**Kick-off: ready-built aerobatic racing quadcopter**

Club pilots want a small radio-controlled quadcopter that races through gates and flies aerobatics upside down as readily as upright. Most don't want to build one. They bring their own 2.4 GHz transmitter and flight packs; we supply the rest, ready to fly.

We make radio-controlled models in a small works. Two limits: we can't cut carbon-fibre laminate, and our moulding press takes nothing longer than 200 mm.

Targets:

- **Volume and cost:** 2,000 a year, at a works cost under €190 without pack.
- **Pack:** three lithium cells, 11.1 V, 1,500 mAh, 88 x 35 x 22 mm, 140 g, with an XT60 plug. Four-cell packs of the same outline, 16.8 V when full, must do no harm.
- **Flying mass:** under 700 g with the pack.
- **Transport:** fits a case 420 x 420 x 100 mm inside, propellers on, pack out.
- **Thrust:** at least twice the flying weight, either way up, changing over in flight.
- **Flight time:** 0.06 h (3.6 minutes) of aerobatics at a mean draw of 240 W.
- **Crashes:** a 30 N knock, up or down at any motor, or sideways on whatever shields the pack, leaves no permanent bend. The pack must not be the first thing to hit the ground in a roll-over.
- **Plugging in:** pilots push and pull the pack's plug with 45 N, and drag it downwards with 20 N.
- **Ground:** takes off from mown grass, with at least 12 mm clear under the body.
- **Weather:** dry air up to 35 °C.
- **Visibility:** at dusk the pilot must tell nose from tail and top from underside.
- **Field repair:** a propeller is changed on the grass with pocket tools.

---

### What flying both ways up asks

At the 700 g limit the craft weighs 6.9 N. Each of four rotors hovers at 1.7 N and must reach 3.4 N, pushing up or down. I size the structure for 7 N of full thrust per rotor and for the 30 N knock, which is the harder case.

### Choices weighed

| Question | Taken | Alternative | Why it loses |
|---|---|---|---|
| Reversing the lift | Fixed blades; motors brake and run backwards | Variable-pitch hubs | Four servos, sliding hubs and linkages on top of the same motors; the cost aim rules them out |
| Frame | Flat plates joined by posts | One moulded frame | 240 mm over the motor cans, against a 200 mm press |
| Arms | 3 mm plate | Round tubes | Each needs a motor mount and a root clamp, eight more pieces |
| Propeller | 153 mm | 178 mm, the motors moved out to suit the case | Arms 21 mm longer, 24% more moment at the root, heavier blades to reverse |
| Pack | On the upper deck | Between the decks | 22 mm of pack fills the 23 mm gap that the electronics need |

### Room for the discs

The motors stand on a 212 mm square, 300 mm across the diagonal. Neighbouring discs clear each other by 59 mm. At blade height the nearest part of the body is about 86 mm from a motor's axis, and the blade ends at 76.5 mm. The discs span 212 + 153 = 365 mm.

### From a motor to the deck

One arm shape serves all four corners, turned over on the left. That swaps the motor's unequal hole spacings of 16 and 19 mm, so the arm has short slots instead of round holes.

We can't cut carbon laminate, so the plates are aluminium. Two posts hold the arm 89.5 mm from the motor's axis. There it is 23 mm wide, less two 3.2 mm holes:

- Section modulus: 16.6 x 3² / 6 = 24.9 mm³.
- Stress under the knock: 30 x 89.5 / 24.9 = 108 MPa, against about 500 MPa yield in 7075-T6.
- Lift under 7 N, with a mean width of 20 mm: about 0.5 mm. A 2 mm plate would give 1.7 mm.

With some 53 g at its end the arm rings near 80 Hz. Rotor speed sweeps through that at each reversal, so vibration needs a test.

Pushed down, the arm pries over the lower deck's edge, 3.8 mm outside the front posts: 30 x 85.7 / 3.8 / 2 = 340 N in each screw. That puts 27 MPa in the post's threaded wall. Inboard of the arm the 1.5 mm lower deck takes most of the moment, and I trust it less than the arm. If it took all of it at the screw holes, where as little as 16.2 mm of width is left, it would see 30 x 89.5 / (16.2 x 1.5² / 6) = 440 MPa, close to yield. The upper deck's share has to be worked out; if it relieves too little, the lower deck must be thicker.

### Four rotors

All four are alike but for hand: direct drive, endless and reversible.

| | Needed for 3.4 N | Available |
|---|---|---|
| Shaft power | 30 W ideal, 60 W at half efficiency | 155 W electrical input at 14 A |
| Torque | 0.044 N m at an assumed 13,000 rpm | 0.058 N m at 14 A |
| Speed | 13,000 rpm assumed | 25,500 rpm without load |

I buy 2,300 rpm/V outrunners with two 3 x 8 x 3 bearings. A circlip under the lower bearing takes upward thrust; the bell's shoulder on the upper one takes the reverse. The controllers sense rotation from the idle phase, so there is no encoder.

The blades have no camber and work alike both ways. Each nut's thread hand makes normal drive tighten it. Reversed drive loosens it, and only clamping friction holds: 0.6 N m on the nut gives about 600 N, and 0.2 x 600 x 4.1 mm = 0.5 N m at one hub face, eight times the motor's torque.

### Shielding the pack and holding its plug

Two side plates, 40 mm apart, stand on the upper deck. Beside the pack their rims rise at least 5 mm above it. They hook under the deck, and the cross posts' screws pinch the deck between them. The deck is only 0.05 mm wider per side than the cross posts are long, a fit to prove on the first plates.

The plug lies under the tail in a cradle. Its back wall takes the push and a rib in the plug's grip takes the pull. A cable tie stops the cradle from hinging down about its two screws.

### Current, heat and leads

Each controller limits its motor to 14 A, on four cells too. At 20 A it would lose about 5 W and rise 40 K. The loss falls at least as fast as the current, to 5 x 14 / 20 = 3.5 W, which enters the lower deck through a pad of 2.5 mm / (2 W/mK x 28 x 17 mm) = 2.6 K/W. I estimate a 28 K rise in all.

Four motors at 20 A would draw 80 A through a 60 A plug. That would empty the pack in 68 s, too long for a plug to run a third over its rating. At 14 A they draw 56 A, and the lights and receiver add less than 1 A. The limit still gives 0.058 N m against the 0.044 N m needed; the thrust test has to be run at that limit.

No fuse lies in the motors' path and there is no switch; pulling the plug isolates the craft. That puts the pilot's hand between the rear discs, 59 mm apart, with the motors live. So the flight controller keeps all four stopped after plugging in, until the pilot deliberately frees them with the transmitter's cut switch; a switch already set to run doesn't count until it has been thrown back and over again. The instructions have that switch thrown back before anyone reaches in to pull the plug.

The motors' leads run under the upper light strips and enter between each pair of posts. Two aerials rise in tubes, since metal decks screen the receiver. It answers only transmitters of its own radio protocol, so we have to ask which ones the clubs use.

Light strips lie above and below each arm, white in front and red behind. Three more red ones mark the belly.

### Pieces at 2,000 a year

| Pieces | Material | Process | What it asks of the shape |
|---|---|---|---|
| 4 arms (3 mm); 2 decks, 2 side plates (1.5 mm) | Aluminium 7075-T6 | Laser-cut, anodised | Flat; inside corners of 0.8 mm or more, but 0.2 mm where another plate seats |
| 8 posts, 4 legs, 2 cross posts | Aluminium 6061-T6 | Turned, tapped, anodised | Posts and legs share one shape |
| 4 domed nuts | Aluminium 6061-T6 | Turned, cross-drilled, anodised | Black right-handed, red left-handed |
| 4 propellers | PA6-GF30 | Injection-moulded | 0.6 mm edges that fill; at 153 mm the longest moulding, within the press's 200 mm |
| Plug holder | PA6-GF30 | Injection-moulded | 1° draft, open towards the deck |
| 3 covers, 22 light clips, 4 saddles, receiver case | ABS | Injection-moulded | Draft; windows over the clips' ledges |
| Light strips, controllers, distribution, voltage and receiver boards | FR4 | Circuit boards | Leads soldered on the top face |
| Tapes; battery pad | Foam; felt | Die-cut | Flat outlines |

Motors, screws, connectors, ties, strap, aerial tubes and thermal pads are bought.

### Building and mending it

1. Push the lower screws up through the lower deck. Lay on the arms, with motors and legs fitted, and screw on the posts.
2. Fit the boards and solder from above while the deck is open. Plug in the receiver.
3. Fit saddles, bumpers and lights, and tie them.
4. Lay the plug in its holder, then screw down the upper deck and fasten the holder to it.
5. Hook on the side plates, fit the cross posts and snap on the covers.
6. Without propellers, test the motors, their 14 A limit with the bells braked, and their hold after plugging in; then fit the propellers.

Changing an arm means lifting the upper deck and unsoldering leads, the price of having no motor connectors.

### Verdict on each target

| Target | Verdict |
|---|---|
| 2,000 a year, under €190 | Not costed: bought parts, plates and moulds have to be priced before release. Plates without moulds, one arm shape, posts that double as legs and bought motors serve it |
| Pack and XT60 | Pack met: the strap leaves 35.3 mm for its 35 mm. Plug not shown: 57 A of its 60 A allows each controller's limit an error of only 0.7 A, which the limit test must confirm |
| Four cells | To be tested: current limit, and a surge clamp at 29 V under 30 V parts |
| Under 700 g | Not shown: 460 g budget + 140 g = 600 g, and the aluminium plates may bring it to about 650 g. That is 7% under the limit on an estimate; the pieces' weights have to be added up |
| Case | Met: 365 x 365 x 89 mm in 420 x 420 x 100 mm, the empty strap included |
| Twice the weight, both ways | Torque suffices; thrust and the changeover in flight to be tested |
| 0.06 h at 240 W | Met: 21.6 A x 0.06 h = 1.3 Ah of 1.5 Ah |
| 30 N knock | Arm and screws hold; lower deck, at up to 440 MPa, to be worked out and tested. A side plate's fin sees an estimated 200 MPa, also to be tested |
| Pack not first to the ground | Met on level ground: the rims stand at least 5 mm higher |
| Plug, 45 N and 20 N | To be tested; the rib bears about 7 MPa |
| 12 mm clearance | Met: 15 mm under the belly clips |
| 35 °C | To be tested: controllers near 63 °C |
| Dusk | To be tested |
| Propeller change | Met: a pin through the nut's 2 mm cross hole |

design.py (build123d, millimetres) builds the pieces and their assembly, and ends with product, the parts list, where each made piece names the folder of its shop programs. Its other words: bodies: what moves as one, the first standing still; joins: how the copies of a body hold; joints: a tree, each at 0 in the pose drawn; cables: drawn only; order: each copy with the way it comes from, and how far; show: about six seconds of the product at work; in_place: wound, tied or threaded where it sits; yearly: how many are made in a year; spec: the ratings, loads, sizes and flows of such a product; drives: what moves each axis; tools: tool points with their payload; balances: it walks, flies, swims or balances. Part 1 of 2:

FILE: design.py
"""The nose points to +y, the battery plug to -y."""
import math

from build123d import *


# ---------------------------------------------------------------- layout
MOTOR_XY = 106
FRONT_SWEEP, REAR_SWEEP = 32.5, -49.5  # the arms' angles to the cross axis
ARM_T, DECK_T, SIDE_T = 3, 1.5, 1.5
POST_D, POST_L, CROSS_POST_L = 5, 20, 40
POST_TAP, POST_CHAMFER = 8.5, 0.3  # depth of the M3 thread in each end
M3, M3_CORE, M3_CLEAR = 3, 2.5, 3.2
TIP_H = 2
ARM_LOW = TIP_H + POST_L
ARM_TOP = ARM_LOW + ARM_T
BELLY = ARM_LOW - DECK_T
DECK_LOW = ARM_TOP + POST_L
DECK_TOP = DECK_LOW + DECK_T
# name: side, end, blade angle, hand (1 turns anticlockwise from above)
ROTORS = {"front left": (-1, 1, 50, -1), "front right": (1, 1, 127, 1), "rear right": (1, -1, 36, -1), "rear left": (-1, -1, -52, 1)}
CORNERS = [rotor[:2] for rotor in ROTORS.values()]

# ---------------------------------------------------------------- plates; corners are (x, y, radius)
CUT_R, THROAT_R = 0.8, 0.2  # inside corners, and those in which another plate's edge sits
ROOT_U, POST_V = -89.5, 7  # the posts, along and across the arm from the motor's axis
LEG_AT = (-19, 1)
ARM_OUTLINE = [(-97, -11.5, 3), (-88, -11.5, 20), (-45, -7, 250), (-8, -9, CUT_R), (-12.5, -13.2, 0.5), (3.5, -16, 2.5), (17.6, -3.4, 2.5),
               (6.5, 13, 2.5), (-12, 14.7, 0.5), (-7.5, 9.3, CUT_R), (-42, 12.6, 250), (-80, 11.5, 100), (-97, 11.5, 3)]
MOTOR_TURN = -8  # the motor's leads point back along the arm's curve
MOTOR_HOLES = (16, 19)  # the usual cross of M3 holes on 22 mm motors
SHAFT_RELIEF = 7
TIE_W, TIE_T = 2.5, 1  # cable tie 2.5 x 100
TIE_SLOT_L, TIE_SLOT_W, TIE_SLOT_X = 18, 2.2, 6
LIGHT_HOLES, LIGHT_HOLE_D = [(-26.5, 7), (-26.5, -1)], 2.5
BUSH_BORE = 1.2  # silicone sleeving keeps the light leads off the cut edges
TAIL_W, NOTCH_Y, NOTCH_W = 21.5, -61, 3.8
DECK_NOSE = [(0, 70.2, 3), (12, 65, 6)]
DECK_SIDE = [(27.9, 69.1, 3.5), (39.5, 50.9, 3.5), (19.5, 27.5, 22), (33.7, 0.8, 1), (38.5, 1, CUT_R), (37.6, -4, 1), (59, -33.9, 4),
             (42.3, -48.2, 4), (26, -33.5, 4), (TAIL_W, -36, 3)]
LOWER_TAIL, UPPER_TAIL = [(TAIL_W, -72, 3), (0, -79, 5)], [(TAIL_W, -68.5, 3), (0, -75.5, 5)]
PLAY, LOOSE = 0.1, 0.2  # between cut or moulded faces, and where a sheet's thickness counts too
SIDE_X = CROSS_POST_L / 2
PINCH = 0.05  # the deck is so much wider on each side than the cross posts are long, so that their screws clamp it between the side plates
FRONT_STEP_Y, FRONT_STEP_X, NOSE_EDGE_Y = 63, 23.4, 65.3  # the notch in which a side plate hooks over the deck's front edge
CHEVRON = [(0, 4.6, CUT_R), (6.2, -3.2, CUT_R), (4.4, -4.4, CUT_R), (0, -1, 0.5)]
UPPER_CHEVRONS, LOWER_CHEVRONS = (34, 46), (-41,)
TAIL_VENT = [(0, -50, 1), (12.5, -61.5, CUT_R), (10.8, -63.2, CUT_R), (0, -54.5, 1)]
TAIL_SLOT = [(7.8, -73, 1), (7.8, -63.7, 1), (3.3, -63.7, 1), (3.3, -70.8, CUT_R)]
NOSE_HOLE_Y, LOBE_HOLE, LOBE_HOLE_D = 60, (39.4, -13.5), 2.5
STRAP_X, STRAP_Y, STRAP_W, STRAP_T, STRAP_TOP = 18.4, -8.5, 15, 1.5, 87
STRAP_SLOT_W, STRAP_SLOT_ENDS, STRAP_SLOT_IN = 2.6, (-18.5, 7), 11
LEAD_SLOT_Y, LEAD_SLOT = -22.5, (11, 5)
DECK_WINDOW = [(-3.5, -32, 1), (7.5, -32, 1), (4.5, -48, 1), (-6.5, -48, 1)]
PLUG_WINDOW = [(6.5, -63.2, 1), (8.4, -67.2, 1), (6.5, -71.2, 1)]
AERIAL_AT, AERIAL_D, AERIAL_BORE, AERIAL_L = (25.7, 6), 3.1, 1.6, 36
AERIAL_FOOT = (4.2, 1)  # under the deck, with a funnel for the aerial
PAD, PAD_Y, PAD_R = (25, 32, 2), 4, 1
CROSS_POSTS = [(68.5, 51.5), (-60.5, 52)]  # y, z
HOOK_Z, NECK, HOOK_END = DECK_LOW - LOOSE, NOTCH_W / 2 - PLAY, FRONT_STEP_Y + LOOSE
SIDE_OUTLINE = [(-79, 48.4, 0.5), (-68, 48, 1), (-66.8, DECK_TOP, 0.5),
                (NOTCH_Y - NECK, DECK_TOP, THROAT_R), (NOTCH_Y - NECK, HOOK_Z, THROAT_R), (NOTCH_Y - 5.8, HOOK_Z, 0.5), (NOTCH_Y - 2.2, 39.6, 3),
                (NOTCH_Y + 2.2, 39.6, 3), (NOTCH_Y + 6.5, HOOK_Z, 0.5), (NOTCH_Y + NECK, HOOK_Z, THROAT_R), (NOTCH_Y + NECK, DECK_TOP, THROAT_R),
                (HOOK_END, DECK_TOP, THROAT_R), (HOOK_END, HOOK_Z, THROAT_R), (60.3, HOOK_Z, 0.5), (67.5, 39.3, 3), (73, 39, 3), (77, 43.3, 3), (88.5, 50.3, 3),
                (90.2, 54.5, 3), (77, 77.6, 2), (56, 80.9, 0.6), (59.3, 74.6, CUT_R), (20, 79.2, 400), (-52, 76, 2), (-57.5, 81, 2), (-79.3, 81.2, 0.6), (-65.3, 63, 3)]
SIDE_WINDOWS = [[(-69, 76), (-58, 76), (-53.5, 72), (-47, 72), (-43.7, 57), (-54.5, 57)],
                [(-42.3, 72.6), (-31.3, 73), (-28, 57), (-39, 57)], [(-26.7, 73.2), (-15.7, 73.6), (-12.3, 57), (-23.2, 57)],
                [(-11.6, 73.8), (-1, 74), (2.7, 57), (-8, 57)], [(3, 74), (17.3, 74), (21, 57), (6.8, 57)],
                [(21.5, 74), (32.3, 73.4), (35.8, 57), (25, 57)], [(37, 73), (46, 72), (64.5, 59.5), (62.5, 57), (40.7, 57)],
                [(62.7, 76), (75, 74), (86.3, 53.7), (73, 45.2), (73, 63.5), (61.7, 71.7)]]
WINDOW_R = 1.2
SIDE_HOLES = [(68, 61.5, 3), (70.3, 42.7, 2.5), (15.7, 49.7, 2.5), (NOTCH_Y, 42.7, 2.5)]  # y, z, diameter
FIN_SLOT_AT, FIN_SLOT = (-68.3, 78.6), (4.6, 1.7)

# ---------------------------------------------------------------- motor: sold as a unit
CAN_R, BASE_H, RIM_H, SEAT_Z = 13.85, 3, 4.5, 22
TUBE_R, TUBE_TOP = 4.8, 16
SHAFT_D, BEARING_D, BEARING_W = 3, 8, 3  # MR83ZZ
BEARING_Z = (1.6, TUBE_TOP - BEARING_W)
CLIP_GROOVE, CLIP_Z, CLIP_T = 2.3, 0.7, 0.6  # DIN 6799
STATOR_R, STACK_Z, STACK_H, TEETH = 11, 6.5, 9, 12
AIR_GAP, MAGNETS, MAGNET_ARC = 0.3, 14, 20
RING_Z, RING_TOP, RING_T = 5, 17.2, 1
SPOKES, STUD_D, STUD_L, STUD_PITCH = 6, 5, 11.5, 0.8
PHASE_D, PHASE_Z, SLEEVE_FROM, SLEEVE_TO = 1.8, 3.2, 11, 23

# ---------------------------------------------------------------- propeller and nut
PROP_R, PROP_PITCH, HUB_D, HUB_H, HUB_BORE = 76.5, 76, 11.5, 6, 5.1
BLADE_EDGE = 0.6  # a land that the melt can fill
# radius, half the width in plan, thickness; inside PITCH_FROM the blade's rise runs down to the hub's height
BLADE = [(3, 3, 2.2), (7, 4.7, 2.2), (11, 6.4, 2.1), (15, 7.9, 2), (19, 8.9, 1.9), (23, 9.1, 1.8), (27, 8.8, 1.7), (33, 8.2, 1.6), (41, 7.4, 1.5),
         (50, 6.5, 1.4), (59, 5.6, 1.25), (68, 4.7, 1.1), (PROP_R + 1, 3.7, 1)]
PITCH_FROM, ROOT_SLOPE, BLADE_TIP = 22, 0.5, (3.75, 1.5)  # the tip's half width and corner radius
NUT_H, NUT_FLANGE_D, NUT_FLANGE_H, NUT_D = 12, 11.8, 1.4, 9.8
NUT_CORE, NUT_THREAD, NUT_DRILL = 4.2, 6.6, 8
TOMMY_D, TOMMY_Z = 2, 8.3

# ---------------------------------------------------------------- covers
WALL, EYE_H, EYE_R, EYE_BORE, EYE_GAP, EYE_JAW = 1.5, 6, 3.8, 5.1, 4.4, 2.1
COVER_H = DECK_LOW - ARM_LOW - 2 * LOOSE
COVER_Z = (DECK_LOW + ARM_LOW) / 2
COVER_STEP_H = COVER_H - 2 * (ARM_T + LOOSE)  # where a cover passes over an arm
COVER_BENDS = [(17.7, 27.5, 23.3), (32, 1.2, 40)]
COVER_FULL, COVER_STEP = (-24, 42.5), (-28.8, 47.2)  # y
LOUVRES, LOUVRE_PITCH, LOUVRE_Y, COVER_DRAFT = 3, 6.9, -3.6, 2
LOUVRE_DEPTH, LOUVRE_BACK = 1.8, 2.9  # along x, from the outer face
LOUVRE = [(0, 6.8), (-6.4, 6.8), (1.2, -8.6)]  # y, z: shallow front corner, deep corner, tip
LOUVRE_SLIT = [(-6.8, 7.1), (-5.1, 7.1), (0.8, -6.3), (-0.2, -6.3)]
LOUVRE_PAD = [(-3, 7.9), (-25.5, 7.9), (-19, -7.9), (-1.5, -7.9)]  # thickens the wall behind them
NOSE_PATH, NOSE_W = [(0, 69), (12, 64)], 15
NOSE_VENTS = [[(1, 9.9), (11, 9.9), (4.8, 1), (3.6, 1), (9.1, 8.9), (1, 8.9)], [(1, 7.7), (6.7, 7.7), (2.2, 1.7), (1, 1.7), (4.7, 6.7), (1, 6.7)], [(1, 5.5), (2.4, 5.5), (1, 3.6)]]

# ---------------------------------------------------------------- lights
STRIP_L, STRIP_W, STRIP_T, LEDS, LED_PITCH = 49, 9, 1.6, 4, 10
STRIP_AT, STRIP_TURN = (-57.5, 1.7), 2.5
STRIP_PADS, LIGHT_VOLTS = (22.3, 2), 8
BELLY_STRIPS = [(-16.5, 21.5, 84.5), (16.5, 21.5, 95.5), (0, -20, 0)]  # x, y, angle
CLIP_L, CLIP_W, CLIP_FROM, CLIP_ROOF, CLIP_ROOM, CLIP_PLAY = 8.5, 11.6, 18.5, 1, 1, 0.3
CLIP_LOW, CLIP_HIGH = 1.6, 3.2  # the strip's height over the plate; the high clip bridges the motor leads
CLIP_WINDOW, CLIP_WINDOW_X, CLIP_LEDGE, CLIP_LEDGE_L = 2.7, 3, 0.9, 2
SADDLE, SADDLE_WAY = (8, 7.8, CLIP_HIGH), (3 * PHASE_D + LOOSE, PHASE_D + LOOSE)  # carries the upper strip where the cable tie pulls
BUMPER = (8, 6.7, CLIP_LOW)  # does so for the lower strip: diameters and height

# ---------------------------------------------------------------- electrics between the decks
TAPE_T = 1
SHELF = ARM_LOW + TAPE_T
PDB, PDB_Y, PDB_HOLES, SPACER_H = (38, 28, 1.6), -39, (30, 20), 3
PDB_Z = ARM_LOW + SPACER_H
PDB_BATTERY, BATTERY_HOLE, POWER_HOLE, SIGNAL_HOLE = (3.6, -4.4), 3.2, 1.7, 0.8
PDB_ESC = {1: [(11.8, 2.3), (11.8, -2.3)], -1: [(16.6, 2.3), (16.6, -2.3)]}  # by end: plus, minus, on the right side
PDB_LIGHT = {1: [(9.6, 12.2), (9.6, 9.8)], -1: [(7.2, 12.2), (7.2, 9.8)]}
PDB_MODULE = [(4.8, 9.8), (2.4, 9.8)]
ESC, ESC_PAD_T = (28, 17, 1.2), 2.5  # the pad beds the parts under the board, insulates them, and leads their heat into the deck
ESC_Z = ARM_LOW + ESC_PAD_T
ESC_AT = {1: (9.4, 47.3, 90), -1: (29.3, -15.5, -54)}  # by end: x, y, angle on the right side
ESC_POWER, ESC_SIGNAL = [(-11.8, -6.5), (-11.8, 2.2)], [(-12.5, 7), (-10.3, 7)]
ESC_PHASES = [(11.8, -5.3), (11.8, 0), (11.8, 5.3)]
MODULE, MODULE_AT, MODULE_TAPE_T = (26, 9, 1), (16.7, 13), 2  # the tape reaches under all solder joints, since the deck conducts
MODULE_IN, MODULE_OUT = [(-11.5, 2.6), (-11.5, -2.6)], [(11.5, 2.8), (11.5, 0), (11.5, -2.8)]  # plus, minus; 5 V, ground, pack voltage
CASE, CASE_Y, CASE_WALL, CASE_DRAFT = (21, 46, 14), 9, 1.2, 1
RX, RX_Y, RX_Z = (17.6, 36, 1), 3.2, 3  # the receiver's board, in its case
CASE_SPLIT = RX_Z + RX[2]
RX_AERIALS, AERIAL_NOTCH = (6.4, 14.5), 2
RX_KEY, RX_LED = (-6.4, 10.8), (-7.5, 6.6)  # the SET key and the status light look out of a window in the left wall
SET_WINDOW_Y, SET_WINDOW = 8.8, (6.4, 2.4)
RX_RIBS, RX_RIB = (-4, 16.8), (1.6, 1.2)  # y on the board; the size of those in the lid
STAPLE_Z, STAPLE_T, STAPLE_LEG, STAPLE_BAR = (1.2, 7), 1.2, 1.5, 1.3  # on each long side of the lid; it snaps over a barb of the tray
BARB, BARB_W = 0.5, 4
PIN_PITCH, PIN, PIN_L, PIN_ROWS = 2.54, 0.64, 6, 3  # servo pin header: ground, 5 V in the middle, signal on top
SOCKETS = ["OUT1", "OUT2", "SENSE", "DATA", "OUT3", "OUT4"]  # DATA stays free for set-up and firmware updates
HEADER_Y, HEADER_BACK = -RX[1] / 2 - PIN_PITCH, 4.04
SERVO_PLUG_L, SERVO_PLUG_W, SERVO_KEY = 14, 2.4, (0.7, 0.9)  # a plug that is turned over meets the tray's wall with its key
MOUTH_W, MOUTH_TOP, SHUT_OFF = 16, 12.7, 3.2  # the openings' edges lean so many degrees, where the mould's halves shut on each other

# ---------------------------------------------------------------- battery plug
XT60, XT60_Y, XT60_PITCH, XT60_PIN, XT60_DEEP, XT60_CUP = (15.6, 16, 8.1), -74.5, 7.2, 3.5, 8, 4  # XT60, male
XT60_Z = DECK_LOW - XT60[2] / 2
XT60_GRIP = (12.9, 3, 0.6)  # the recess in both flat faces: from the mouth, width, depth
PLUG_TIE_Y, PLUG_TIE_SLOT = XT60_Y + XT60_GRIP[0], (3.3, 1.6)
CUP_D, CUP_SLEEVE_L, CUP_SLEEVE_T = 4.3, 6, 0.3  # the solder cups and their heat-shrink sleeves
HOLDER_FROM, HOLDER_WALL, HOLDER_FLOOR = 8, 1.7, 2  # the cradle round the plug's rear half
HOLDER_W = XT60[0] + 2 * (PLAY + HOLDER_WALL)
HOLDER_SCREW_AT, BOSS_D, PILOT_D = (10, 19.5), 6.2, 2.4  # from the plug's mouth, for tapping screws 2.9


# ================================================================ helpers
def blend(before, corner, after, radius):
    """Where an arc of that radius leaves the leg before a corner, its middle, and where it meets the next leg."""
    back, on = (before - corner).normalized(), (after - corner).normalized()
    half = math.radians(back.get_angle(on)) / 2
    run = radius / math.tan(half)
    return corner + back * run, corner + (back + on).normalized() * (radius / math.sin(half) - radius), corner + on * run


def path(corners, closed=True):
    """A wire through corners (x, y, radius)."""
    points, stops = [Vector(x, y) for x, y, _ in corners], []
    for k, point in enumerate(points):
        radius = corners[k][2]
        stops.append(blend(points[k - 1], point, points[(k + 1) % len(points)], radius) if radius else (point, None, point))
    edges = []
    for k, (start, middle, end) in enumerate(stops):
        if middle is not None:
            edges.append(Edge.make_three_point_arc(start, middle, end))
        following = stops[(k + 1) % len(stops)][0]
        if (closed or k + 1 < len(stops)) and (following - end).length > 1e-6:
            edges.append(Edge.make_line(end, following))
    return Wire(edges)


def outline(corners, radius=0):
    """A face inside corners (x, y) or (x, y, radius), looking up."""
    corners = [(*corner, radius)[:3] for corner in corners]
    area = sum(a[0] * b[1] - b[0] * a[1] for a, b in zip(corners, corners[1:] + corners[:1]))
    return Face(path(corners if area > 0 else corners[::-1]))


def both_sides(half):
    """The corners of a right half, and their mirror images."""
    return half + [(-x, *rest) for x, *rest in half[::-1] if x]


def mirrored(x, y):
    return [(-x, y), (x, y)]


def on_arm(side, end, u=0, v=0, z=0, turn=0):
    """A place on an arm: u outward from the motor's axis and v across it; the left side mirrors the right."""
    sweep = FRONT_SWEEP if end > 0 else REAR_SWEEP
    return Pos(side * MOTOR_XY, end * MOTOR_XY, z) * Rot(0, 0, 90 - side * (90 - sweep)) * Pos(u, side * v) * Rot(0, 0, side * turn)


def post_at(side, end, v):
    place = on_arm(side, end, ROOT_U, v).position
    return place.X, place.Y


FLIP = Rot(0, 180, 0)
POSTS = [post_at(side, end, v) for side, end in CORNERS for v in (-POST_V, POST_V)]
PDB_SCREWS = [(i * PDB_HOLES[0] / 2, PDB_Y + k * PDB_HOLES[1] / 2) for i in (-1, 1) for k in (-1, 1)]
MOTOR_SCREWS = [(Rot(0, 0, 45 + 90 * k) * Pos(MOTOR_HOLES[k % 2] / 2, 0)).position for k in range(4)]
TIE_X = STRIP_W / 2 + TIE_T / 2
PLUG_TIE_X = HOLDER_W / 2 + TIE_T / 2
HOLDER_SCREWS = [(x, XT60_Y + y) for x, y in mirrored(*HOLDER_SCREW_AT)]


# ================================================================ plates
def make_arm():
    with BuildPart() as arm:
        with BuildSketch():
            add(outline(ARM_OUTLINE))
            with Locations((ROOT_U, -POST_V), (ROOT_U, POST_V), LEG_AT):
                Circle(M3_CLEAR / 2, mode=Mode.SUBTRACT)
            with Locations(*LIGHT_HOLES):
                Circle(LIGHT_HOLE_D / 2, mode=Mode.SUBTRACT)
            Circle(SHAFT_RELIEF / 2, mode=Mode.SUBTRACT)
            with PolarLocations(sum(MOTOR_HOLES) / 4, 4, 45 + MOTOR_TURN):  # slots take the motor either way round
                SlotCenterToCenter((MOTOR_HOLES[1] - MOTOR_HOLES[0]) / 2, M3_CLEAR, mode=Mode.SUBTRACT)
            with Locations(Pos(*STRIP_AT) * Rot(0, 0, STRIP_TURN)):
                with Locations((TIE_SLOT_X, -TIE_X), (TIE_SLOT_X, TIE_X)):
                    SlotOverall(TIE_SLOT_L, TIE_SLOT_W, mode=Mode.SUBTRACT)
        extrude(amount=ARM_T)
    return arm.part


def deck_outline(front, tail):
    ahead, behind, floor = NOTCH_Y + NOTCH_W / 2, NOTCH_Y - NOTCH_W / 2, SIDE_X + PINCH
    notch = [(TAIL_W, ahead, 0.3), (floor, ahead, THROAT_R), (floor, behind, THROAT_R), (TAIL_W, behind, 0.3)]
    return outline(both_sides(DECK_NOSE + front + DECK_SIDE + notch + tail))


def make_lower_deck():
    with BuildPart() as deck:
        with BuildSketch():
            add(deck_outline([(22.5, NOSE_EDGE_Y, 3)], LOWER_TAIL))
            with Locations(*POSTS, *PDB_SCREWS, (0, NOSE_HOLE_Y)):
                Circle(M3_CLEAR / 2, mode=Mode.SUBTRACT)
            add(outline(both_sides(TAIL_SLOT)), mode=Mode.SUBTRACT)
            with Locations(*[(0, y) for y in LOWER_CHEVRONS]):
                add(outline(both_sides(CHEVRON)), mode=Mode.SUBTRACT)
            add(outline(both_sides(TAIL_VENT)), mode=Mode.SUBTRACT)
        extrude(amount=DECK_T)
    return deck.part


def make_upper_deck():
    step = [(SIDE_X + PINCH, NOSE_EDGE_Y, 0.3), (SIDE_X + PINCH, FRONT_STEP_Y, THROAT_R), (FRONT_STEP_X, FRONT_STEP_Y, THROAT_R), (FRONT_STEP_X, NOSE_EDGE_Y + 1, 1)]
    (rear, front), half = STRAP_SLOT_ENDS, STRAP_SLOT_W / 2
    strap_slot = [(STRAP_SLOT_IN, front + half, 1), (STRAP_X + half, front + half, 1), (STRAP_X + half, rear - half, 1), (STRAP_SLOT_IN, rear - half, 1),
                  (STRAP_SLOT_IN, rear + half, 1), (STRAP_X - half, rear + half, 0.5), (STRAP_X - half, front - half, 0.5), (STRAP_SLOT_IN, front - half, 1)]
    with BuildPart() as deck:
        with BuildSketch():
            add(deck_outline(step, UPPER_TAIL))
            with Locations(*POSTS, *HOLDER_SCREWS):
                Circle(M3_CLEAR / 2, mode=Mode.SUBTRACT)
            with Locations(*mirrored(*AERIAL_AT)):
                Circle(M3_CLEAR / 2, mode=Mode.SUBTRACT)
            with Locations(*mirrored(*LOBE_HOLE)):
                Circle(LOBE_HOLE_D / 2, mode=Mode.SUBTRACT)
            with Locations(*[(0, y) for y in UPPER_CHEVRONS]):
                add(outline(both_sides(CHEVRON)), mode=Mode.SUBTRACT)
            for side in (-1, 1):
                add(outline([(side * x, y, r) for x, y, r in strap_slot]), mode=Mode.SUBTRACT)
            with Locations((0, LEAD_SLOT_Y)):
                RectangleRounded(*LEAD_SLOT, 2, mode=Mode.SUBTRACT)
            with Locations(*mirrored(PLUG_TIE_X, PLUG_TIE_Y)):
                SlotOverall(*PLUG_TIE_SLOT, rotation=90, mode=Mode.SUBTRACT)
            add(outline(DECK_WINDOW), mode=Mode.SUBTRACT)
            add(outline(both_sides(PLUG_WINDOW)), mode=Mode.SUBTRACT)
        extrude(amount=DECK_T)
    return deck.part


def make_side_plate():
    with BuildPart() as plate:
        with BuildSketch():
            add(outline(SIDE_OUTLINE))
            for window in SIDE_WINDOWS:
                add(outline(window, WINDOW_R), mode=Mode.SUBTRACT)
            for y, z, d in SIDE_HOLES + [(*at, M3_CLEAR) for at in CROSS_POSTS]:
                with Locations((y, z)):
                    Circle(d / 2, mode=Mode.SUBTRACT)
            with Locations(FIN_SLOT_AT):
                SlotOverall(*FIN_SLOT, mode=Mode.SUBTRACT)
        extrude(amount=SIDE_T)
    return plate.part


# ================================================================ turned pieces
UP = (Align.CENTER, Align.CENTER, Align.MIN)
DOWN = (Align.CENTER, Align.CENTER, Align.MAX)


def make_post(length=POST_L):
    with BuildPart() as post:
        Cylinder(POST_D / 2, length, align=UP)
        chamfer(post.edges().filter_by(GeomType.CIRCLE), POST_CHAMFER)
        Cylinder(M3_CORE / 2, length, align=UP, mode=Mode.SUBTRACT)
        with Locations((0, 0, 0), (0, 0, length - POST_TAP)):
            Cylinder(M3 / 2, POST_TAP, align=UP, mode=Mode.SUBTRACT)
    return post.part


def make_cross_post():
    return make_post(CROSS_POST_L)


NUT_PROFILE = [(0, 0, 0), (NUT_FLANGE_D / 2, 0, 0.3), (NUT_FLANGE_D / 2, NUT_FLANGE_H, 0.4), (NUT_D / 2, NUT_FLANGE_H + 0.3, 0.5),
               (NUT_D / 2 - 0.4, 6.8, 14), (2.4, NUT_H, 3.2), (0, NUT_H, 0)]


def make_nut():
    point = NUT_CORE / 2 / math.tan(math.radians(70))
    with BuildPart() as nut:
        with BuildSketch(Plane.XZ):
            add(outline(NUT_PROFILE))
            Polygon((0, 0), (STUD_D / 2, 0), (STUD_D / 2, NUT_THREAD), (NUT_CORE / 2, NUT_THREAD), (NUT_CORE / 2, NUT_DRILL), (0, NUT_DRILL + point), align=None, mode=Mode.SUBTRACT)
        revolve(axis=Axis.Z)
        with Locations((0, 0, TOMMY_Z)):
            Cylinder(TOMMY_D / 2, NUT_FLANGE_D, rotation=(90, 0, 0), mode=Mode.SUBTRACT)
    return nut.part


# ================================================================ propellers
def blade_slope(radius):
    """The chord's rise over its run: the pitch's helix, eased towards the hub."""
    helix = PROP_PITCH / (2 * math.pi * max(radius, PITCH_FROM))
    return helix + (ROOT_SLOPE - helix) * max(0, 1 - radius / PITCH_FROM) ** 2


def blade_section(radius, half, thick, hand):
    """A lens without camber, which lifts as well backwards as forwards."""
    rise, land = hand * blade_slope(radius) * half, BLADE_EDGE / 2
    at = lambda across, lift: Vector(radius, across * half, HUB_H / 2 + across * rise + lift)
    crown = thick / 2 * math.hypot(1, rise / half)
    return Wire([Edge.make_bezier(at(-1, land), at(0, 2 * crown - land), at(1, land)), Edge.make_line(at(1, land), at(1, -land)),
                 Edge.make_bezier(at(1, -land), at(0, land - 2 * crown), at(-1, -land)), Edge.make_line(at(-1, -land), at(-1, land))])


def make_propeller(hand=1):
    blade = Solid.make_loft([blade_section(*row, hand) for row in BLADE])
    with BuildPart() as propeller:
        Cylinder(HUB_D / 2, HUB_H, align=UP)
        with PolarLocations(0, 2):
            add(blade)
        with BuildSketch():
            add(outline(both_sides([(0, HUB_D * 2, 0), (PROP_R, *BLADE_TIP), (PROP_R, -BLADE_TIP[0], BLADE_TIP[1]), (0, -HUB_D * 2, 0)])))
        extrude(amount=PROP_R, both=True, mode=Mode.INTERSECT)
        Cylinder(HUB_BORE / 2, HUB_H, align=UP, mode=Mode.SUBTRACT)
    return propeller.part


def make_reverse_propeller():
    return make_propeller(-1)


# ================================================================ covers
def band(corners, width):
    """The face of a wall along an open path."""
    line = path(corners, closed=False)
    left, right = (line.offset_2d(width / 2, side=side, closed=False) for side in (Side.LEFT, Side.RIGHT))
    ends = [Edge.make_line(p, min((right @ 0, right @ 1), key=lambda q: (q - p).length)) for p in (left @ 0, left @ 1)]
    return Face(Wire(left.edges() + right.edges() + ends))


def eye(opening):
    """An open eye that snaps onto a post; it opens towards that angle."""
    with BuildSketch() as sketch:
        Circle(EYE_R)
        Circle(EYE_BORE / 2, mode=Mode.SUBTRACT)
        Rectangle(EYE_R + 1, EYE_GAP, opening, align=(Align.MIN, Align.CENTER), mode=Mode.SUBTRACT)
        with Locations(Rot(0, 0, opening) * Pos(EYE_JAW + EYE_R / 2, 0)):  # the jaws end blunt
            Rectangle(EYE_R, 2 * EYE_R, mode=Mode.SUBTRACT)
    return sketch.sketch


COVER_POSTS = [post_at(1, 1, -POST_V), post_at(1, -1, POST_V)]
COVER_ENDS = [(Pos(*at) * Rot(0, 0, angle) * Pos(EYE_R - WALL / 2, 0)).position for at, angle in zip(COVER_POSTS, (-40, 36))]
COVER_PATH = [(COVER_ENDS[0].X, COVER_ENDS[0].Y, 0), *COVER_BENDS, (COVER_ENDS[1].X, COVER_ENDS[1].Y, 0)]


def cover_face_x(y):
    """The outer face of the right cover's straight rear part."""
    (x0, y0, _), (x1, y1, _) = COVER_PATH[-2:]
    lean = (x1 - x0) / (y1 - y0)
    return x0 + lean * (y - y0) + WALL / 2 * math.hypot(1, lean)


def drawn(corners, depths, rise, y0=0):
    """A drafted prism along x: corners (y, z) lie depths inside the cover's face, and it widens over rise."""
    flat = outline(corners).outer_wire()
    wide = flat.offset_2d(abs(rise) * math.tan(math.radians(COVER_DRAFT)), kind=Kind.INTERSECTION)
    grown = [min(wide.vertices(), key=lambda v: math.hypot(v.X - y, v.Y - z)) for y, z in corners]
    low = [(cover_face_x(y0 + y) - depth, y0 + y, z) for (y, z), depth in zip(corners, depths)]
    high = [(cover_face_x(y0 + v.X) - depth + rise, y0 + v.X, v.Y) for v, depth in zip(grown, depths)]
    return Solid.make_loft([Wire.make_polygon(low), Wire.make_polygon(high)], ruled=True)


def louvres():
    """Each louvre's scoop, and the slit at its deep edge."""
    return [cut for k in range(LOUVRES) for y0 in [LOUVRE_Y - k * LOUVRE_PITCH]
            for cut in (drawn(LOUVRE, (0.1, LOUVRE_DEPTH, 0.1), 3, y0), drawn(LOUVRE_SLIT, [LOUVRE_BACK] * 4, 4, y0))]


def make_right_cover():
    backing, cuts = drawn(LOUVRE_PAD, [LOUVRE_BACK] * 4, 1.6), louvres()
    with BuildPart() as cover:
        extrude(band(COVER_PATH, WALL), amount=COVER_H / 2, both=True)
        with BuildSketch(Plane.YZ):
            for (rear, front), height in ((COVER_FULL, COVER_H), (COVER_STEP, COVER_STEP_H), ((-MOTOR_XY, MOTOR_XY), EYE_H)):
                with Locations(((rear + front) / 2, 0)):
                    RectangleRounded(front - rear, height, 0.8)
        extrude(amount=MOTOR_XY, mode=Mode.INTERSECT)
        with BuildSketch():
            with Locations(*COVER_POSTS):
                add(eye(180))
        extrude(amount=EYE_H / 2, both=True)
        with Locations(*COVER_POSTS):
            Cylinder(EYE_BORE / 2, COVER_H, mode=Mode.SUBTRACT)
        add(backing)
        add(cuts, mode=Mode.SUBTRACT)
    return cover.part


def make_left_cover():
    right = make_right_cover()
    with BuildPart() as cover:
        add(right)
        mirror(about=Plane.YZ, mode=Mode.REPLACE)
    return cover.part


NOSE_POSTS = mirrored(*post_at(1, 1, POST_V))


def make_nose_cover():
    (_, tip), (knee_x, knee_y) = NOSE_PATH
    end = NOSE_POSTS[1][0] - EYE_R + WALL / 2
    with BuildPart() as cover:
        extrude(band([(-end, knee_y, 0), (-knee_x, knee_y, 3), (0, tip, 2), (knee_x, knee_y, 3), (end, knee_y, 0)], WALL), amount=COVER_H / 2, both=True)
        with BuildSketch(Plane.XZ):
            RectangleRounded(2 * NOSE_W, COVER_H, 0.8)
            Rectangle(MOTOR_XY, EYE_H)
            for vent in NOSE_VENTS:
                for i, k in ((-1, -1), (-1, 1), (1, -1), (1, 1)):
                    add(outline([(i * x, k * z) for x, z in vent], 0.3), mode=Mode.SUBTRACT)
        extrude(amount=-MOTOR_XY, mode=Mode.INTERSECT)
        with BuildSketch():
            with Locations(*NOSE_POSTS):
                add(eye(-90))
        extrude(amount=EYE_H / 2, both=True)
    return cover.part


# ================================================================ lights
CLIP_TOP = STRIP_T + CLIP_PLAY + CLIP_ROOM + CLIP_ROOF
CLIP_INSIDE = STRIP_W / 2 + LOOSE
CLIP_SEAT = STRIP_L / 2 - CLIP_FROM + LOOSE
CLIP_SLIDE = CLIP_SEAT + CLIP_PLAY


def clip_windows():
    """The tapered openings over a clip's ledges."""
    section = lambda side, size, z: Wire.make_polygon([(CLIP_WINDOW_X + i * size / 2, side * (CLIP_INSIDE - k * size), z) for i, k in ((-1, 0), (1, 0), (1, 1), (-1, 1))])
    return [Solid.make_loft([section(side, CLIP_LEDGE_L + 0.2, 0), section(side, CLIP_WINDOW, CLIP_TOP + 0.1)], ruled=True) for side in (-1, 1)]


def make_clip(lift=CLIP_LOW):
    """The strip slides in from -x, over two ledges and under two rails, up to the stops; z = 0 is its underside."""
    under_roof, rail = CLIP_TOP - CLIP_ROOF, CLIP_INSIDE - CLIP_LEDGE
    with BuildPart() as clip:
        with BuildSketch(Plane.YZ):
            add(outline(both_sides([(0, CLIP_TOP, 0), (CLIP_W / 2 - 0.1, CLIP_TOP, 0.4), (CLIP_W / 2, -lift, 0), (CLIP_INSIDE + 0.05, -lift, 0),
                                    (CLIP_INSIDE, STRIP_T + CLIP_PLAY, 0), (rail, STRIP_T + CLIP_PLAY, 0), (rail - 0.05, under_roof, 0), (0, under_roof, 0)])))
        extrude(amount=CLIP_L)
        add(clip_windows(), mode=Mode.SUBTRACT)
        for side in (-1, 1):
            y = side * (CLIP_INSIDE - CLIP_LEDGE / 2 + 0.2)
            with Locations((CLIP_WINDOW_X, y, 0)):
                Box(CLIP_LEDGE_L, CLIP_LEDGE + 0.4, 1, align=DOWN)
            with Locations(((CLIP_SEAT + CLIP_L) / 2, y, 0)):
                Box(CLIP_L - CLIP_SEAT, CLIP_LEDGE + 0.4, STRIP_T + CLIP_PLAY + PLAY, align=UP)
    return clip.part


def make_bridge_clip():
    return make_clip(CLIP_HIGH)


def make_saddle():
    """A bridge over the motor's three leads, between the arm's two tie slots."""
    with BuildPart() as saddle:
        with BuildSketch():
            Rectangle(*SADDLE[:2])
        extrude(amount=SADDLE[2], taper=CASE_DRAFT)
        with BuildSketch(Plane.YZ):
            RectangleRounded(SADDLE_WAY[0], 2 * SADDLE_WAY[1], 0.6)
        extrude(amount=SADDLE[0], both=True, mode=Mode.SUBTRACT)
    return saddle.part


def board(size, radius, holes=()):
    """A bare board, with holes (diameter, places)."""
    with BuildPart() as part:
        with BuildSketch():
            RectangleRounded(*size[:2], radius)
            for d, places in holes:
                with Locations(*places):
                    Circle(d / 2, mode=Mode.SUBTRACT)
        extrude(amount=size[2])
    return part.part


def make_light_strip():
    return board((STRIP_L, STRIP_W, STRIP_T), 0.5)


# ================================================================ boards and their housings
def two_sides(places):
    return [(side * x, y) for side in (-1, 1) for x, y in places]


HEADER_X = {name: (k - (len(SOCKETS) - 1) / 2) * PIN_PITCH for k, name in enumerate(SOCKETS)}
HEADER_PADS = [(x, HEADER_Y + HEADER_BACK + row * PIN_PITCH) for x in HEADER_X.values() for row in range(PIN_ROWS)]
PLUGGED = [name for name in SOCKETS if name != "DATA"]
HEADER_HOLE = 1


def make_distribution_board():
    return board(PDB, 2.5, [(M3_CLEAR, [(x, y - PDB_Y) for x, y in PDB_SCREWS]), (BATTERY_HOLE, two_sides([PDB_BATTERY])),
                            (POWER_HOLE, two_sides(PDB_ESC[1] + PDB_ESC[-1])), (SIGNAL_HOLE, two_sides(PDB_LIGHT[1] + PDB_LIGHT[-1]) + PDB_MODULE)])


def make_speed_controller():
    return board(ESC, 1, [(POWER_HOLE, ESC_POWER + ESC_PHASES), (SIGNAL_HOLE, ESC_SIGNAL)])


def make_voltage_module():
    return board(MODULE, 1, [(SIGNAL_HOLE, MODULE_IN + MODULE_OUT)])


def make_receiver_board():
    return board(RX, 1, [(HEADER_HOLE, HEADER_PADS)])


def case_shell(height, way):
    """An open, drafted box with its rim on the parting; way is -1 for the tray and 1 for the lid."""
    with BuildPart() as shell:
        with BuildSketch(Plane.XY.offset(CASE_SPLIT)):
            RectangleRounded(*CASE[:2], 2)
        extrude(amount=way * height, taper=CASE_DRAFT)
        with BuildSketch(Plane.XY.offset(CASE_SPLIT)):
            RectangleRounded(CASE[0] - 2 * CASE_WALL, CASE[1] - 2 * CASE_WALL, 2 - CASE_WALL)
        extrude(amount=way * (height - CASE_WALL), taper=CASE_DRAFT, mode=Mode.SUBTRACT)
    return shell.part


def make_receiver_tray():
    shell, face, catch = case_shell(CASE_SPLIT, -1), CASE[0] / 2, STAPLE_Z[0] + STAPLE_BAR + PLAY
    across = CASE[0] - 2 * CASE_WALL + PLAY
    with BuildPart() as tray:
        add(shell)
        with Locations(*[(0, RX_Y + y, CASE_WALL) for y in RX_RIBS]):  # ribs that the board is bonded to
            Box(across, RX_RIB[1], RX_Z - CASE_WALL, align=UP)
        with Locations((0, RX_Y - RX[1] / 2 - PLAY - RX_RIB[1] / 2, CASE_WALL)):  # a stop behind the board, which carries the pin header
            Box(across, RX_RIB[1], CASE_SPLIT - CASE_WALL, align=UP)
        with BuildSketch(Plane.XZ):
            for side in (-1, 1):
                add(outline([(side * x, z) for x, z in ((face - 0.5, catch), (face + PLAY + BARB, catch), (face + PLAY + BARB, catch + 0.3), (face, CASE_SPLIT), (face - 0.5, CASE_SPLIT))]))
        extrude(amount=BARB_W / 2, both=True)
    return tray.part


def lid_openings():
    """The mouth for the servo plugs, the notches for the aerials, and the window for key and light."""
    notch = lambda width, top: outline(both_sides([(width / 2, top), (width / 2 + (top - CASE_SPLIT + 1) * math.tan(math.radians(SHUT_OFF)), CASE_SPLIT - 1)]))
    return [Solid.extrude(Plane.XZ.offset(CASE[1] / 2 + 1) * notch(MOUTH_W, MOUTH_TOP), (0, 2 * CASE_WALL + 1, 0)),
            Solid.extrude(Plane.YZ.offset(-CASE[0]) * Pos(RX_Y + RX_AERIALS[1], 0) * notch(AERIAL_NOTCH, CASE_SPLIT + AERIAL_NOTCH), (2 * CASE[0], 0, 0)),
            Solid.extrude(Plane.YZ.offset(-CASE[0]) * Pos(RX_Y + SET_WINDOW_Y, 0) * notch(SET_WINDOW[0], CASE_SPLIT + SET_WINDOW[1]), (CASE[0], 0, 0))]


def staple_room():
    """What the staples keep clear of; it widens downwards, and leads them over the tray."""
    with BuildPart() as room:
        with BuildSketch(Plane.XY.offset(CASE_SPLIT)):
            Rectangle(CASE[0] + 2 * PLAY, CASE[1])
        extrude(amount=-CASE_SPLIT, taper=-3)
    return room.part


def lid_staples():
    """On each side two legs, which stand on the lid's wall and pass outside the tray's, and the bar between them."""
    (low, high), gap, room = STAPLE_Z, BARB_W + 2 * PLAY, staple_room()
    with BuildPart() as staples:
        with BuildSketch(Plane.XY.offset(low)):
            Rectangle(CASE[0] + 2 * (PLAY + STAPLE_T), gap + 2 * STAPLE_LEG)
        extrude(amount=high - low, taper=CASE_DRAFT)
        with BuildSketch(Plane.XY.offset(low + STAPLE_BAR)):
            Rectangle(2 * CASE[0], gap)
        extrude(amount=high, taper=-CASE_DRAFT, mode=Mode.SUBTRACT)
        add(room, mode=Mode.SUBTRACT)
        Box(CASE[0] - CASE_WALL, CASE[1], CASE[2], align=UP, mode=Mode.SUBTRACT)
    return staples.part


def make_receiver_lid():
    shell, openings, staples = case_shell(CASE[2] - CASE_SPLIT, 1), lid_openings(), lid_staples()
    with BuildPart() as lid:
        add(shell)
        with BuildSketch(Plane.XY.offset(CASE[2] - CASE_WALL)):  # ribs that catch the board in a crash
            with Locations(*two_sides([(RX[0] / 2 + PLAY, RX_Y + y) for y in RX_RIBS])):
                Rectangle(*RX_RIB)
        extrude(amount=-(CASE[2] - CASE_WALL - CASE_SPLIT - CLIP_PLAY), taper=0.6)
        add(openings, mode=Mode.SUBTRACT)
        add(staples)
    return lid.part


def make_plug_holder():
    """Screwed under the deck, it shuts the XT60 in: the back wall takes the push of plugging and parts the poles, the rib in the plug's grip takes the pull."""
    width, length, height = XT60
    floor, back, ahead = Plane.XY.offset(-height / 2), length + PLAY, (Align.CENTER, Align.MAX)
    with BuildPart() as holder:
        with BuildSketch(floor) as plan:
            with Locations((0, back + HOLDER_FLOOR)):
                Rectangle(HOLDER_W, back + HOLDER_FLOOR - HOLDER_FROM, align=ahead)
            with Locations(*mirrored(*HOLDER_SCREW_AT)):
                Circle(BOSS_D / 2)
        extrude(amount=-HOLDER_FLOOR)
        extrude(plan.sketch, amount=height, taper=CASE_DRAFT)
        with BuildSketch(floor):
            with Locations((0, back)):
                Rectangle(width + 2 * PLAY, back, align=ahead)
        extrude(amount=height, taper=-CASE_DRAFT, mode=Mode.SUBTRACT)
        way = CUP_D + 2 * (CUP_SLEEVE_T + LOOSE)
        with BuildSketch(Plane.XY.offset(-way / 2)):
            with Locations(*mirrored(XT60_PITCH / 2, back)):
                Rectangle(way, length / 2)
        extrude(amount=height, taper=-CASE_DRAFT, mode=Mode.SUBTRACT)
        with Locations((0, XT60_GRIP[0], -height / 2)):
            Box(width + 2 * PLAY + LOOSE, XT60_GRIP[1] - 2 * PLAY, XT60_GRIP[2] - PLAY, align=UP)
        with Locations(*[(x, y, height / 2) for x, y in mirrored(*HOLDER_SCREW_AT)]):
            Cone(PILOT_D / 2 - 0.05, PILOT_D / 2 + 0.05, height + HOLDER_FLOOR, align=DOWN, mode=Mode.SUBTRACT)
    return holder.part


def pad(length, width, thick):
    with BuildPart() as part:
        with BuildSketch():
            RectangleRounded(length, width, PAD_R)
        extrude(amount=thick)
    return part.part


def make_thermal_pad():
    return pad(*ESC[:2], ESC_PAD_T)


def make_receiver_tape():
    return pad(CASE[0] - 2, CASE[1] - 6, TAPE_T)


def make_module_tape():
    return pad(*MODULE[:2], MODULE_TAPE_T)


def make_battery_pad():
    return pad(*PAD)


# ================================================================ the motor's parts
def turned(profile):
    with BuildPart() as part:
        with BuildSketch(Plane.XZ):
            add(outline(profile))
        revolve(axis=Axis.Z)
    return part.part


def ring(inner, outer, low, high):
    return turned([(inner, low), (outer, low), (outer, high), (inner, high)])


def make_motor_base():
    seat, step, (low, high) = BEARING_D / 2, BEARING_D / 2 - 0.7, BEARING_Z
    blank = turned([(seat, 0), (CAN_R - 0.6, 0), (CAN_R, 0.6), (CAN_R, RIM_H), (CAN_R - 1.2, RIM_H), (CAN_R - 1.2, BASE_H), (TUBE_R + 0.7, BASE_H), (TUBE_R + 0.7, STACK_Z),
                    (TUBE_R, STACK_Z), (TUBE_R, TUBE_TOP), (seat, TUBE_TOP), (seat, high), (step, high), (step, low + BEARING_W), (seat, low + BEARING_W)])
    with BuildPart() as base:
        add(blank)
        with BuildSketch():
            with PolarLocations(0, 4):
                add(outline([(6.5, -2.2), (CAN_R + 2, -5), (CAN_R + 2, 5), (6.5, 2.2)], 1))
        extrude(amount=BASE_H, mode=Mode.SUBTRACT)
        with Locations((-CAN_R, 0, 0)):  # the leads' way out
            Box(6, 3 * PHASE_D + 1, RIM_H, align=UP, mode=Mode.SUBTRACT)
        with Locations(*MOTOR_SCREWS):
            Cylinder(M3 / 2, BASE_H, align=UP, mode=Mode.SUBTRACT)
    return base.part


TOOTH_W, SHOE_T, SLOT_MOUTH, YOKE_R = 1.7, 0.8, 1.3, 6


def make_stator_core():
    with BuildPart() as core:
        with BuildSketch(Plane.XY.offset(STACK_Z)):
            Circle(STATOR_R)
            Circle(STATOR_R - SHOE_T, mode=Mode.SUBTRACT)
            with PolarLocations(STATOR_R, TEETH, 180 / TEETH):
                Rectangle(3, SLOT_MOUTH, mode=Mode.SUBTRACT)
            with PolarLocations((TUBE_R + STATOR_R) / 2, TEETH):
                Rectangle(STATOR_R - TUBE_R - SHOE_T, TOOTH_W)
            Circle(YOKE_R)
            Circle(TUBE_R, mode=Mode.SUBTRACT)
        extrude(amount=STACK_H)
    return core.part


def make_windings():
    inner, outer, over = YOKE_R + 0.2, STATOR_R - SHOE_T - 0.35, 1.6
    with BuildPart() as coil:
        for radius, width in ((inner, 3.1), (outer, 4.7)):
            with BuildSketch(Plane.YZ.offset(radius)):
                with Locations((0, STACK_Z + STACK_H / 2)):
                    RectangleRounded(width, STACK_H + 2 * over, width / 2 - 0.3)
        loft()
        with Locations((outer, 0, STACK_Z)):
            Box(STATOR_R, TOOTH_W, STACK_H, align=UP, mode=Mode.SUBTRACT)
    links = ring(inner + 0.4, outer - 0.6, STACK_Z - over - 0.7, STACK_Z - over + 0.3)
    with BuildPart() as windings:
        add(links)
        with PolarLocations(0, TEETH):
            add(coil.part)
    return windings.part


def make_lead_sleeve():
    with BuildPart() as sleeve:
        with BuildSketch(Plane.YZ.offset(-SLEEVE_FROM)):
            with Locations((0, PHASE_Z)):
                RectangleRounded(3 * PHASE_D + 1, PHASE_D + 1, 1.2)
                RectangleRounded(3 * PHASE_D + 0.3, PHASE_D + 0.3, 0.85, mode=Mode.SUBTRACT)
        extrude(amount=SLEEVE_FROM - SLEEVE_TO)
    return sleeve.part


def make_rotor_ring():
    return ring(CAN_R - RING_T, CAN_R, RING_Z, RING_TOP)


def make_magnet():
    with BuildPart() as magnet:
        with BuildSketch(Plane.XZ):
            with Locations((STATOR_R + AIR_GAP, STACK_Z)):
                Rectangle(CAN_R - RING_T - STATOR_R - AIR_GAP, STACK_H, align=Align.MIN)
        revolve(axis=Axis.Z, revolution_arc=MAGNET_ARC)
    return magnet.part

def make_bell():
    bore, stud, top = CAN_R - RING_T, STUD_D / 2, SEAT_Z + STUD_L
    blank = turned([(0, SEAT_Z), (SHAFT_D / 2, SEAT_Z), (SHAFT_D / 2, TUBE_TOP), (2.2, TUBE_TOP), (2.2, TUBE_TOP + 0.6), (4, 17.6), (5, 20.3), (bore - 1, 17.8),
                    (bore - 1, RING_TOP - 1.2), (bore, RING_TOP - 1.2), (bore, RING_TOP), (CAN_R, RING_TOP), (CAN_R, 18.8), (CAN_R - 0.7, 19.4), (HUB_D / 2, SEAT_Z),
                    (stud, SEAT_Z), (stud, top - 0.5), (stud - 0.5, top), (0, top)])
    with BuildPart() as bell:
        add(blank)
        with BuildSketch(Plane.XY.offset(RING_TOP + 0.5)):
            with PolarLocations(0, SPOKES):
                add(outline([(6.4, -1.7), (CAN_R + 2, -5), (CAN_R + 2, 5), (6.4, 1.7)], 1.2))
        extrude(amount=SEAT_Z, mode=Mode.SUBTRACT)
    return bell.part


def make_shaft():
    r, groove = SHAFT_D / 2, CLIP_GROOVE / 2
    return turned([(0, 0), (r, 0), (r, CLIP_Z), (groove, CLIP_Z), (groove, CLIP_Z + CLIP_T), (r, CLIP_Z + CLIP_T), (r, SEAT_Z), (0, SEAT_Z)])


def make_outer_ring():
    r = BEARING_D / 2
    return turned([(2.3, 0.2), (r - 0.6, 0.2), (r - 0.6, 0), (r, 0), (r, BEARING_W), (r - 0.6, BEARING_W), (r - 0.6, BEARING_W - 0.2), (2.3, BEARING_W - 0.2)])


def make_inner_ring():
    return ring(SHAFT_D / 2, 2.25, 0, BEARING_W)


def make_shaft_washer():
    return ring(SHAFT_D / 2, 2.3, CLIP_Z + CLIP_T, BEARING_Z[0])


def make_circlip():
    with BuildPart() as clip:
        with BuildSketch(Plane.XY.offset(CLIP_Z)):
            Circle(3)
            Circle(CLIP_GROOVE / 2, mode=Mode.SUBTRACT)
            Polygon((0, 0.9), (0, -0.9), (4, -1.6), (4, 1.6), align=None, mode=Mode.SUBTRACT)
        extrude(amount=CLIP_T)
    return clip.part


# ================================================================ other bought parts
def make_screw(length):
    """ISO 7380 M3."""
    blank = turned([(0, -length, 0), (M3 / 2 - 0.35, -length, 0), (M3 / 2, 0.35 - length, 0), (M3 / 2, 0, 0), (2.85, 0, 0), (2.85, 0.3, 0), (2.1, 1.65, 1.5), (0, 1.65, 0)])
    with BuildPart() as screw:
        add(blank)
        with BuildSketch(Plane.XY.offset(0.55)):
            RegularPolygon(1, 6, major_radius=False)
        extrude(amount=2, mode=Mode.SUBTRACT)
    return screw.part


def make_leg_tip():
    blank = turned([(0, -6, 0), (M3 / 2, -6, 0), (M3 / 2, 0, 0), (2.75, 0, 0), (2.75, TIP_H, 1.2), (0, TIP_H, 0)])
    with BuildPart() as tip:
        add(blank)
        with Locations((0, 0, TIP_H)):
            Box(2.6, 0.6, 2, mode=Mode.SUBTRACT)
            Box(0.6, 2.6, 2, mode=Mode.SUBTRACT)
    return tip.part


def make_tapping_screw():
    """Pan head, 2.9 x 9.5."""
    blank = turned([(0, -9.5, 0), (0.3, -9.5, 0), (1.45, -7.2, 0), (1.45, 0, 0), (2.75, 0, 0), (2.75, 2.4, 1.2), (0, 2.4, 0)])
    with BuildPart() as screw:
        add(blank)
        with Locations((0, 0, 2.4)):
            Box(2.8, 0.6, 2.6, mode=Mode.SUBTRACT)
            Box(0.6, 2.8, 2.6, mode=Mode.SUBTRACT)
    return screw.part


def make_bumper():
    return turned([(0, 0), (BUMPER[0] / 2, 0), (BUMPER[1] / 2, -BUMPER[2]), (0, -BUMPER[2])])


def make_hexagon_nut():
    with BuildPart() as nut:
        with BuildSketch():
            RegularPolygon(2.75, 6, major_radius=False)
            Circle(M3 / 2, mode=Mode.SUBTRACT)
        extrude(amount=2.4)
    return nut.part


def make_spacer():
    return ring(M3_CLEAR / 2, 3, 0, SPACER_H)


def make_aerial_tube():
    bore, r, (foot, low) = AERIAL_BORE / 2, AERIAL_D / 2, AERIAL_FOOT
    return turned([(bore, 0), (r, -low), (foot / 2, -low), (foot / 2, 0), (r, 0), (r, AERIAL_L), (bore, AERIAL_L)])


def make_lead_bush():
    return ring(BUSH_BORE / 2, LIGHT_HOLE_D / 2 + 0.02, ARM_LOW, ARM_TOP)


def tie(width, low, high, head_z):
    """A cable tie drawn tight round a bundle, its tail cut off."""
    with BuildPart() as part:
        with BuildSketch(Plane.YZ):
            with Locations((0, (low + high) / 2)):
                RectangleRounded(width + 2 * TIE_T, high - low + 2 * TIE_T, TIE_T)
                Rectangle(width, high - low, mode=Mode.SUBTRACT)
        extrude(amount=TIE_W / 2, both=True)
        with Locations((0, width / 2 + 1.7, head_z)):
            Box(4.2, 3.4, 3.6)
    return part.part


def make_arm_tie():
    low = ARM_LOW - CLIP_LOW - STRIP_T
    return tie(STRIP_W, low, ARM_TOP + CLIP_HIGH + STRIP_T, low + 0.4)


def make_plug_tie():
    return tie(HOLDER_W, DECK_LOW - XT60[2] - HOLDER_FLOOR, DECK_TOP, XT60_Z - 1)


def make_strap():
    shoulder, under = STRAP_TOP - STRAP_X, DECK_LOW - STRAP_T / 2
    with BuildPart() as strap:
        with BuildSketch(Plane.XZ):
            for grow, mode in ((STRAP_T / 2, Mode.ADD), (-STRAP_T / 2, Mode.SUBTRACT)):
                r = STRAP_X + grow
                add(outline(both_sides([(r, STRAP_TOP + grow, r), (r, under - grow, STRAP_T / 2 + 0.1 + grow)])), mode=mode)
        extrude(amount=STRAP_W / 2, both=True)
        with BuildSketch(Plane(origin=(0, 0, shoulder)).rotated((0, -45, 0))):  # the end that laps over
            with Locations((STRAP_X + STRAP_T - 0.1, 0)):
                Rectangle(STRAP_T, STRAP_W)
        revolve(axis=Axis((0, 0, shoulder), (0, -1, 0)), revolution_arc=95)
    return strap.part


def make_battery_plug():
    width, length, height = XT60
    key = lambda less: outline([(width / 2 - less, height / 2 - less), (2.6 - width / 2, height / 2 - less), (less - width / 2, 1.5), (less - width / 2, -1.5),
                                (2.6 - width / 2, less - height / 2), (width / 2 - less, less - height / 2)], 0.4)
    with BuildPart() as plug:
        extrude(Plane.XZ * key(0), amount=length, dir=(0, 1, 0))
        extrude(Plane.XZ * key(0.75), amount=XT60_DEEP, dir=(0, 1, 0), mode=Mode.SUBTRACT)
        with BuildSketch(Plane.XZ):
            with Locations(*mirrored(XT60_PITCH / 2, 0)):
                Circle(XT60_PIN / 2)
        extrude(amount=-length, mode=Mode.SUBTRACT)
        with Locations((0, XT60_GRIP[0], height / 2), (0, XT60_GRIP[0], -height / 2)):
            Box(width, XT60_GRIP[1], 2 * XT60_GRIP[2], mode=Mode.SUBTRACT)
    return plug.part


def make_plug_pin():
    r, length = XT60_PIN / 2, XT60[1]
    blank = turned([(0, 4), (0.8, 4), (0.8, 1), (r - 0.4, 1), (r, 1.6), (r, length), (CUP_D / 2, length), (CUP_D / 2, length + XT60_CUP), (0, length + XT60_CUP)])
    with BuildPart() as pin:
        add(blank)
        for turn in (45, -45):
            Box(XT60_PIN + 1, 0.4, 12, rotation=(0, 0, turn), mode=Mode.SUBTRACT)
    return pin.part


def make_cup_sleeve():
    """As shrunk onto the solder cup; its free end closes on the lead."""
    return ring(CUP_D / 2 - 0.02, CUP_D / 2 + CUP_SLEEVE_T, XT60[1], XT60[1] + CUP_SLEEVE_L)


def make_pin_header():
    with BuildPart() as header:
        with Locations((0, HEADER_Y + PIN_PITCH / 2, 0)):
            Box(len(SOCKETS) * PIN_PITCH, PIN_PITCH, PIN_ROWS * PIN_PITCH, align=UP)
        for k, (x, y) in enumerate(HEADER_PADS):
            z, tip, low = (k % PIN_ROWS + 0.5) * PIN_PITCH, HEADER_Y - PIN_L, -RX[2] - 0.8
            with BuildSketch(Plane.YZ.offset(x)):
                add(outline([(tip, z - PIN / 2), (y - PIN / 2, z - PIN / 2), (y - PIN / 2, low), (y + PIN / 2, low), (y + PIN / 2, z + PIN / 2), (tip, z + PIN / 2)]))
            extrude(amount=PIN / 2, both=True)
    return header.part


def make_servo_plug():
    height = PIN_ROWS * PIN_PITCH
    with BuildPart() as plug:
        with BuildSketch(Plane.XZ):
            with Locations((0, height / 2)):
                RectangleRounded(SERVO_PLUG_W, height - PLAY, 0.3)
            with Locations(((SERVO_PLUG_W - SERVO_KEY[0]) / 2, height - PLAY / 2)):
                Rectangle(SERVO_KEY[0], 2 * SERVO_KEY[1])
        extrude(amount=SERVO_PLUG_L)
        with BuildSketch(Plane.XZ):
            with Locations(*[(0, (row + 0.5) * PIN_PITCH) for row in range(PIN_ROWS)]):
                Rectangle(PIN - 0.02, PIN - 0.02)  # sprung contacts
        extrude(amount=PIN_L + 0.5, mode=Mode.SUBTRACT)
    return plug.part


# ================================================================ places
MOTORS = [on_arm(side, end, z=ARM_TOP, turn=MOTOR_TURN) for side, end in CORNERS]
SPINDLES = [Pos(side * MOTOR_XY, end * MOTOR_XY, ARM_TOP) * Rot(0, 0, angle) for side, end, angle, _ in ROTORS.values()]
HANDS = [rotor[3] for rotor in ROTORS.values()]
RIGHT_HAND, LEFT_HAND = ([place for place, hand in zip(SPINDLES, HANDS) if hand == wanted] for wanted in (1, -1))
UPPER_STRIPS = [on_arm(side, end, *STRIP_AT, ARM_TOP + CLIP_HIGH, STRIP_TURN) for side, end in CORNERS]
LOWER_STRIPS = [on_arm(side, end, *STRIP_AT, ARM_LOW - CLIP_LOW, STRIP_TURN) * FLIP for side, end in CORNERS]
UNDER_STRIPS = [Pos(x, y, BELLY - CLIP_LOW) * Rot(0, 0, angle) * FLIP for x, y, angle in BELLY_STRIPS]
CLIP_ENDS = [Pos(CLIP_FROM, 0), Rot(0, 0, 180) * Pos(CLIP_FROM, 0)]
CONTROLLERS = [Pos(side * ESC_AT[end][0], ESC_AT[end][1], ESC_Z) * Rot(0, 0, 90 - side * (90 - ESC_AT[end][2])) for side, end in CORNERS]
AT_PDB = Pos(0, PDB_Y, PDB_Z)
AT_MODULE = Pos(*MODULE_AT, ARM_LOW + MODULE_TAPE_T) * Rot(0, 0, 90)
AT_CASE = Pos(0, CASE_Y, SHELF)
AT_RX = AT_CASE * Pos(0, RX_Y, RX_Z)
AT_HEADER = AT_RX * Pos(0, 0, RX[2])
AT_PLUG = Pos(0, XT60_Y, XT60_Z)
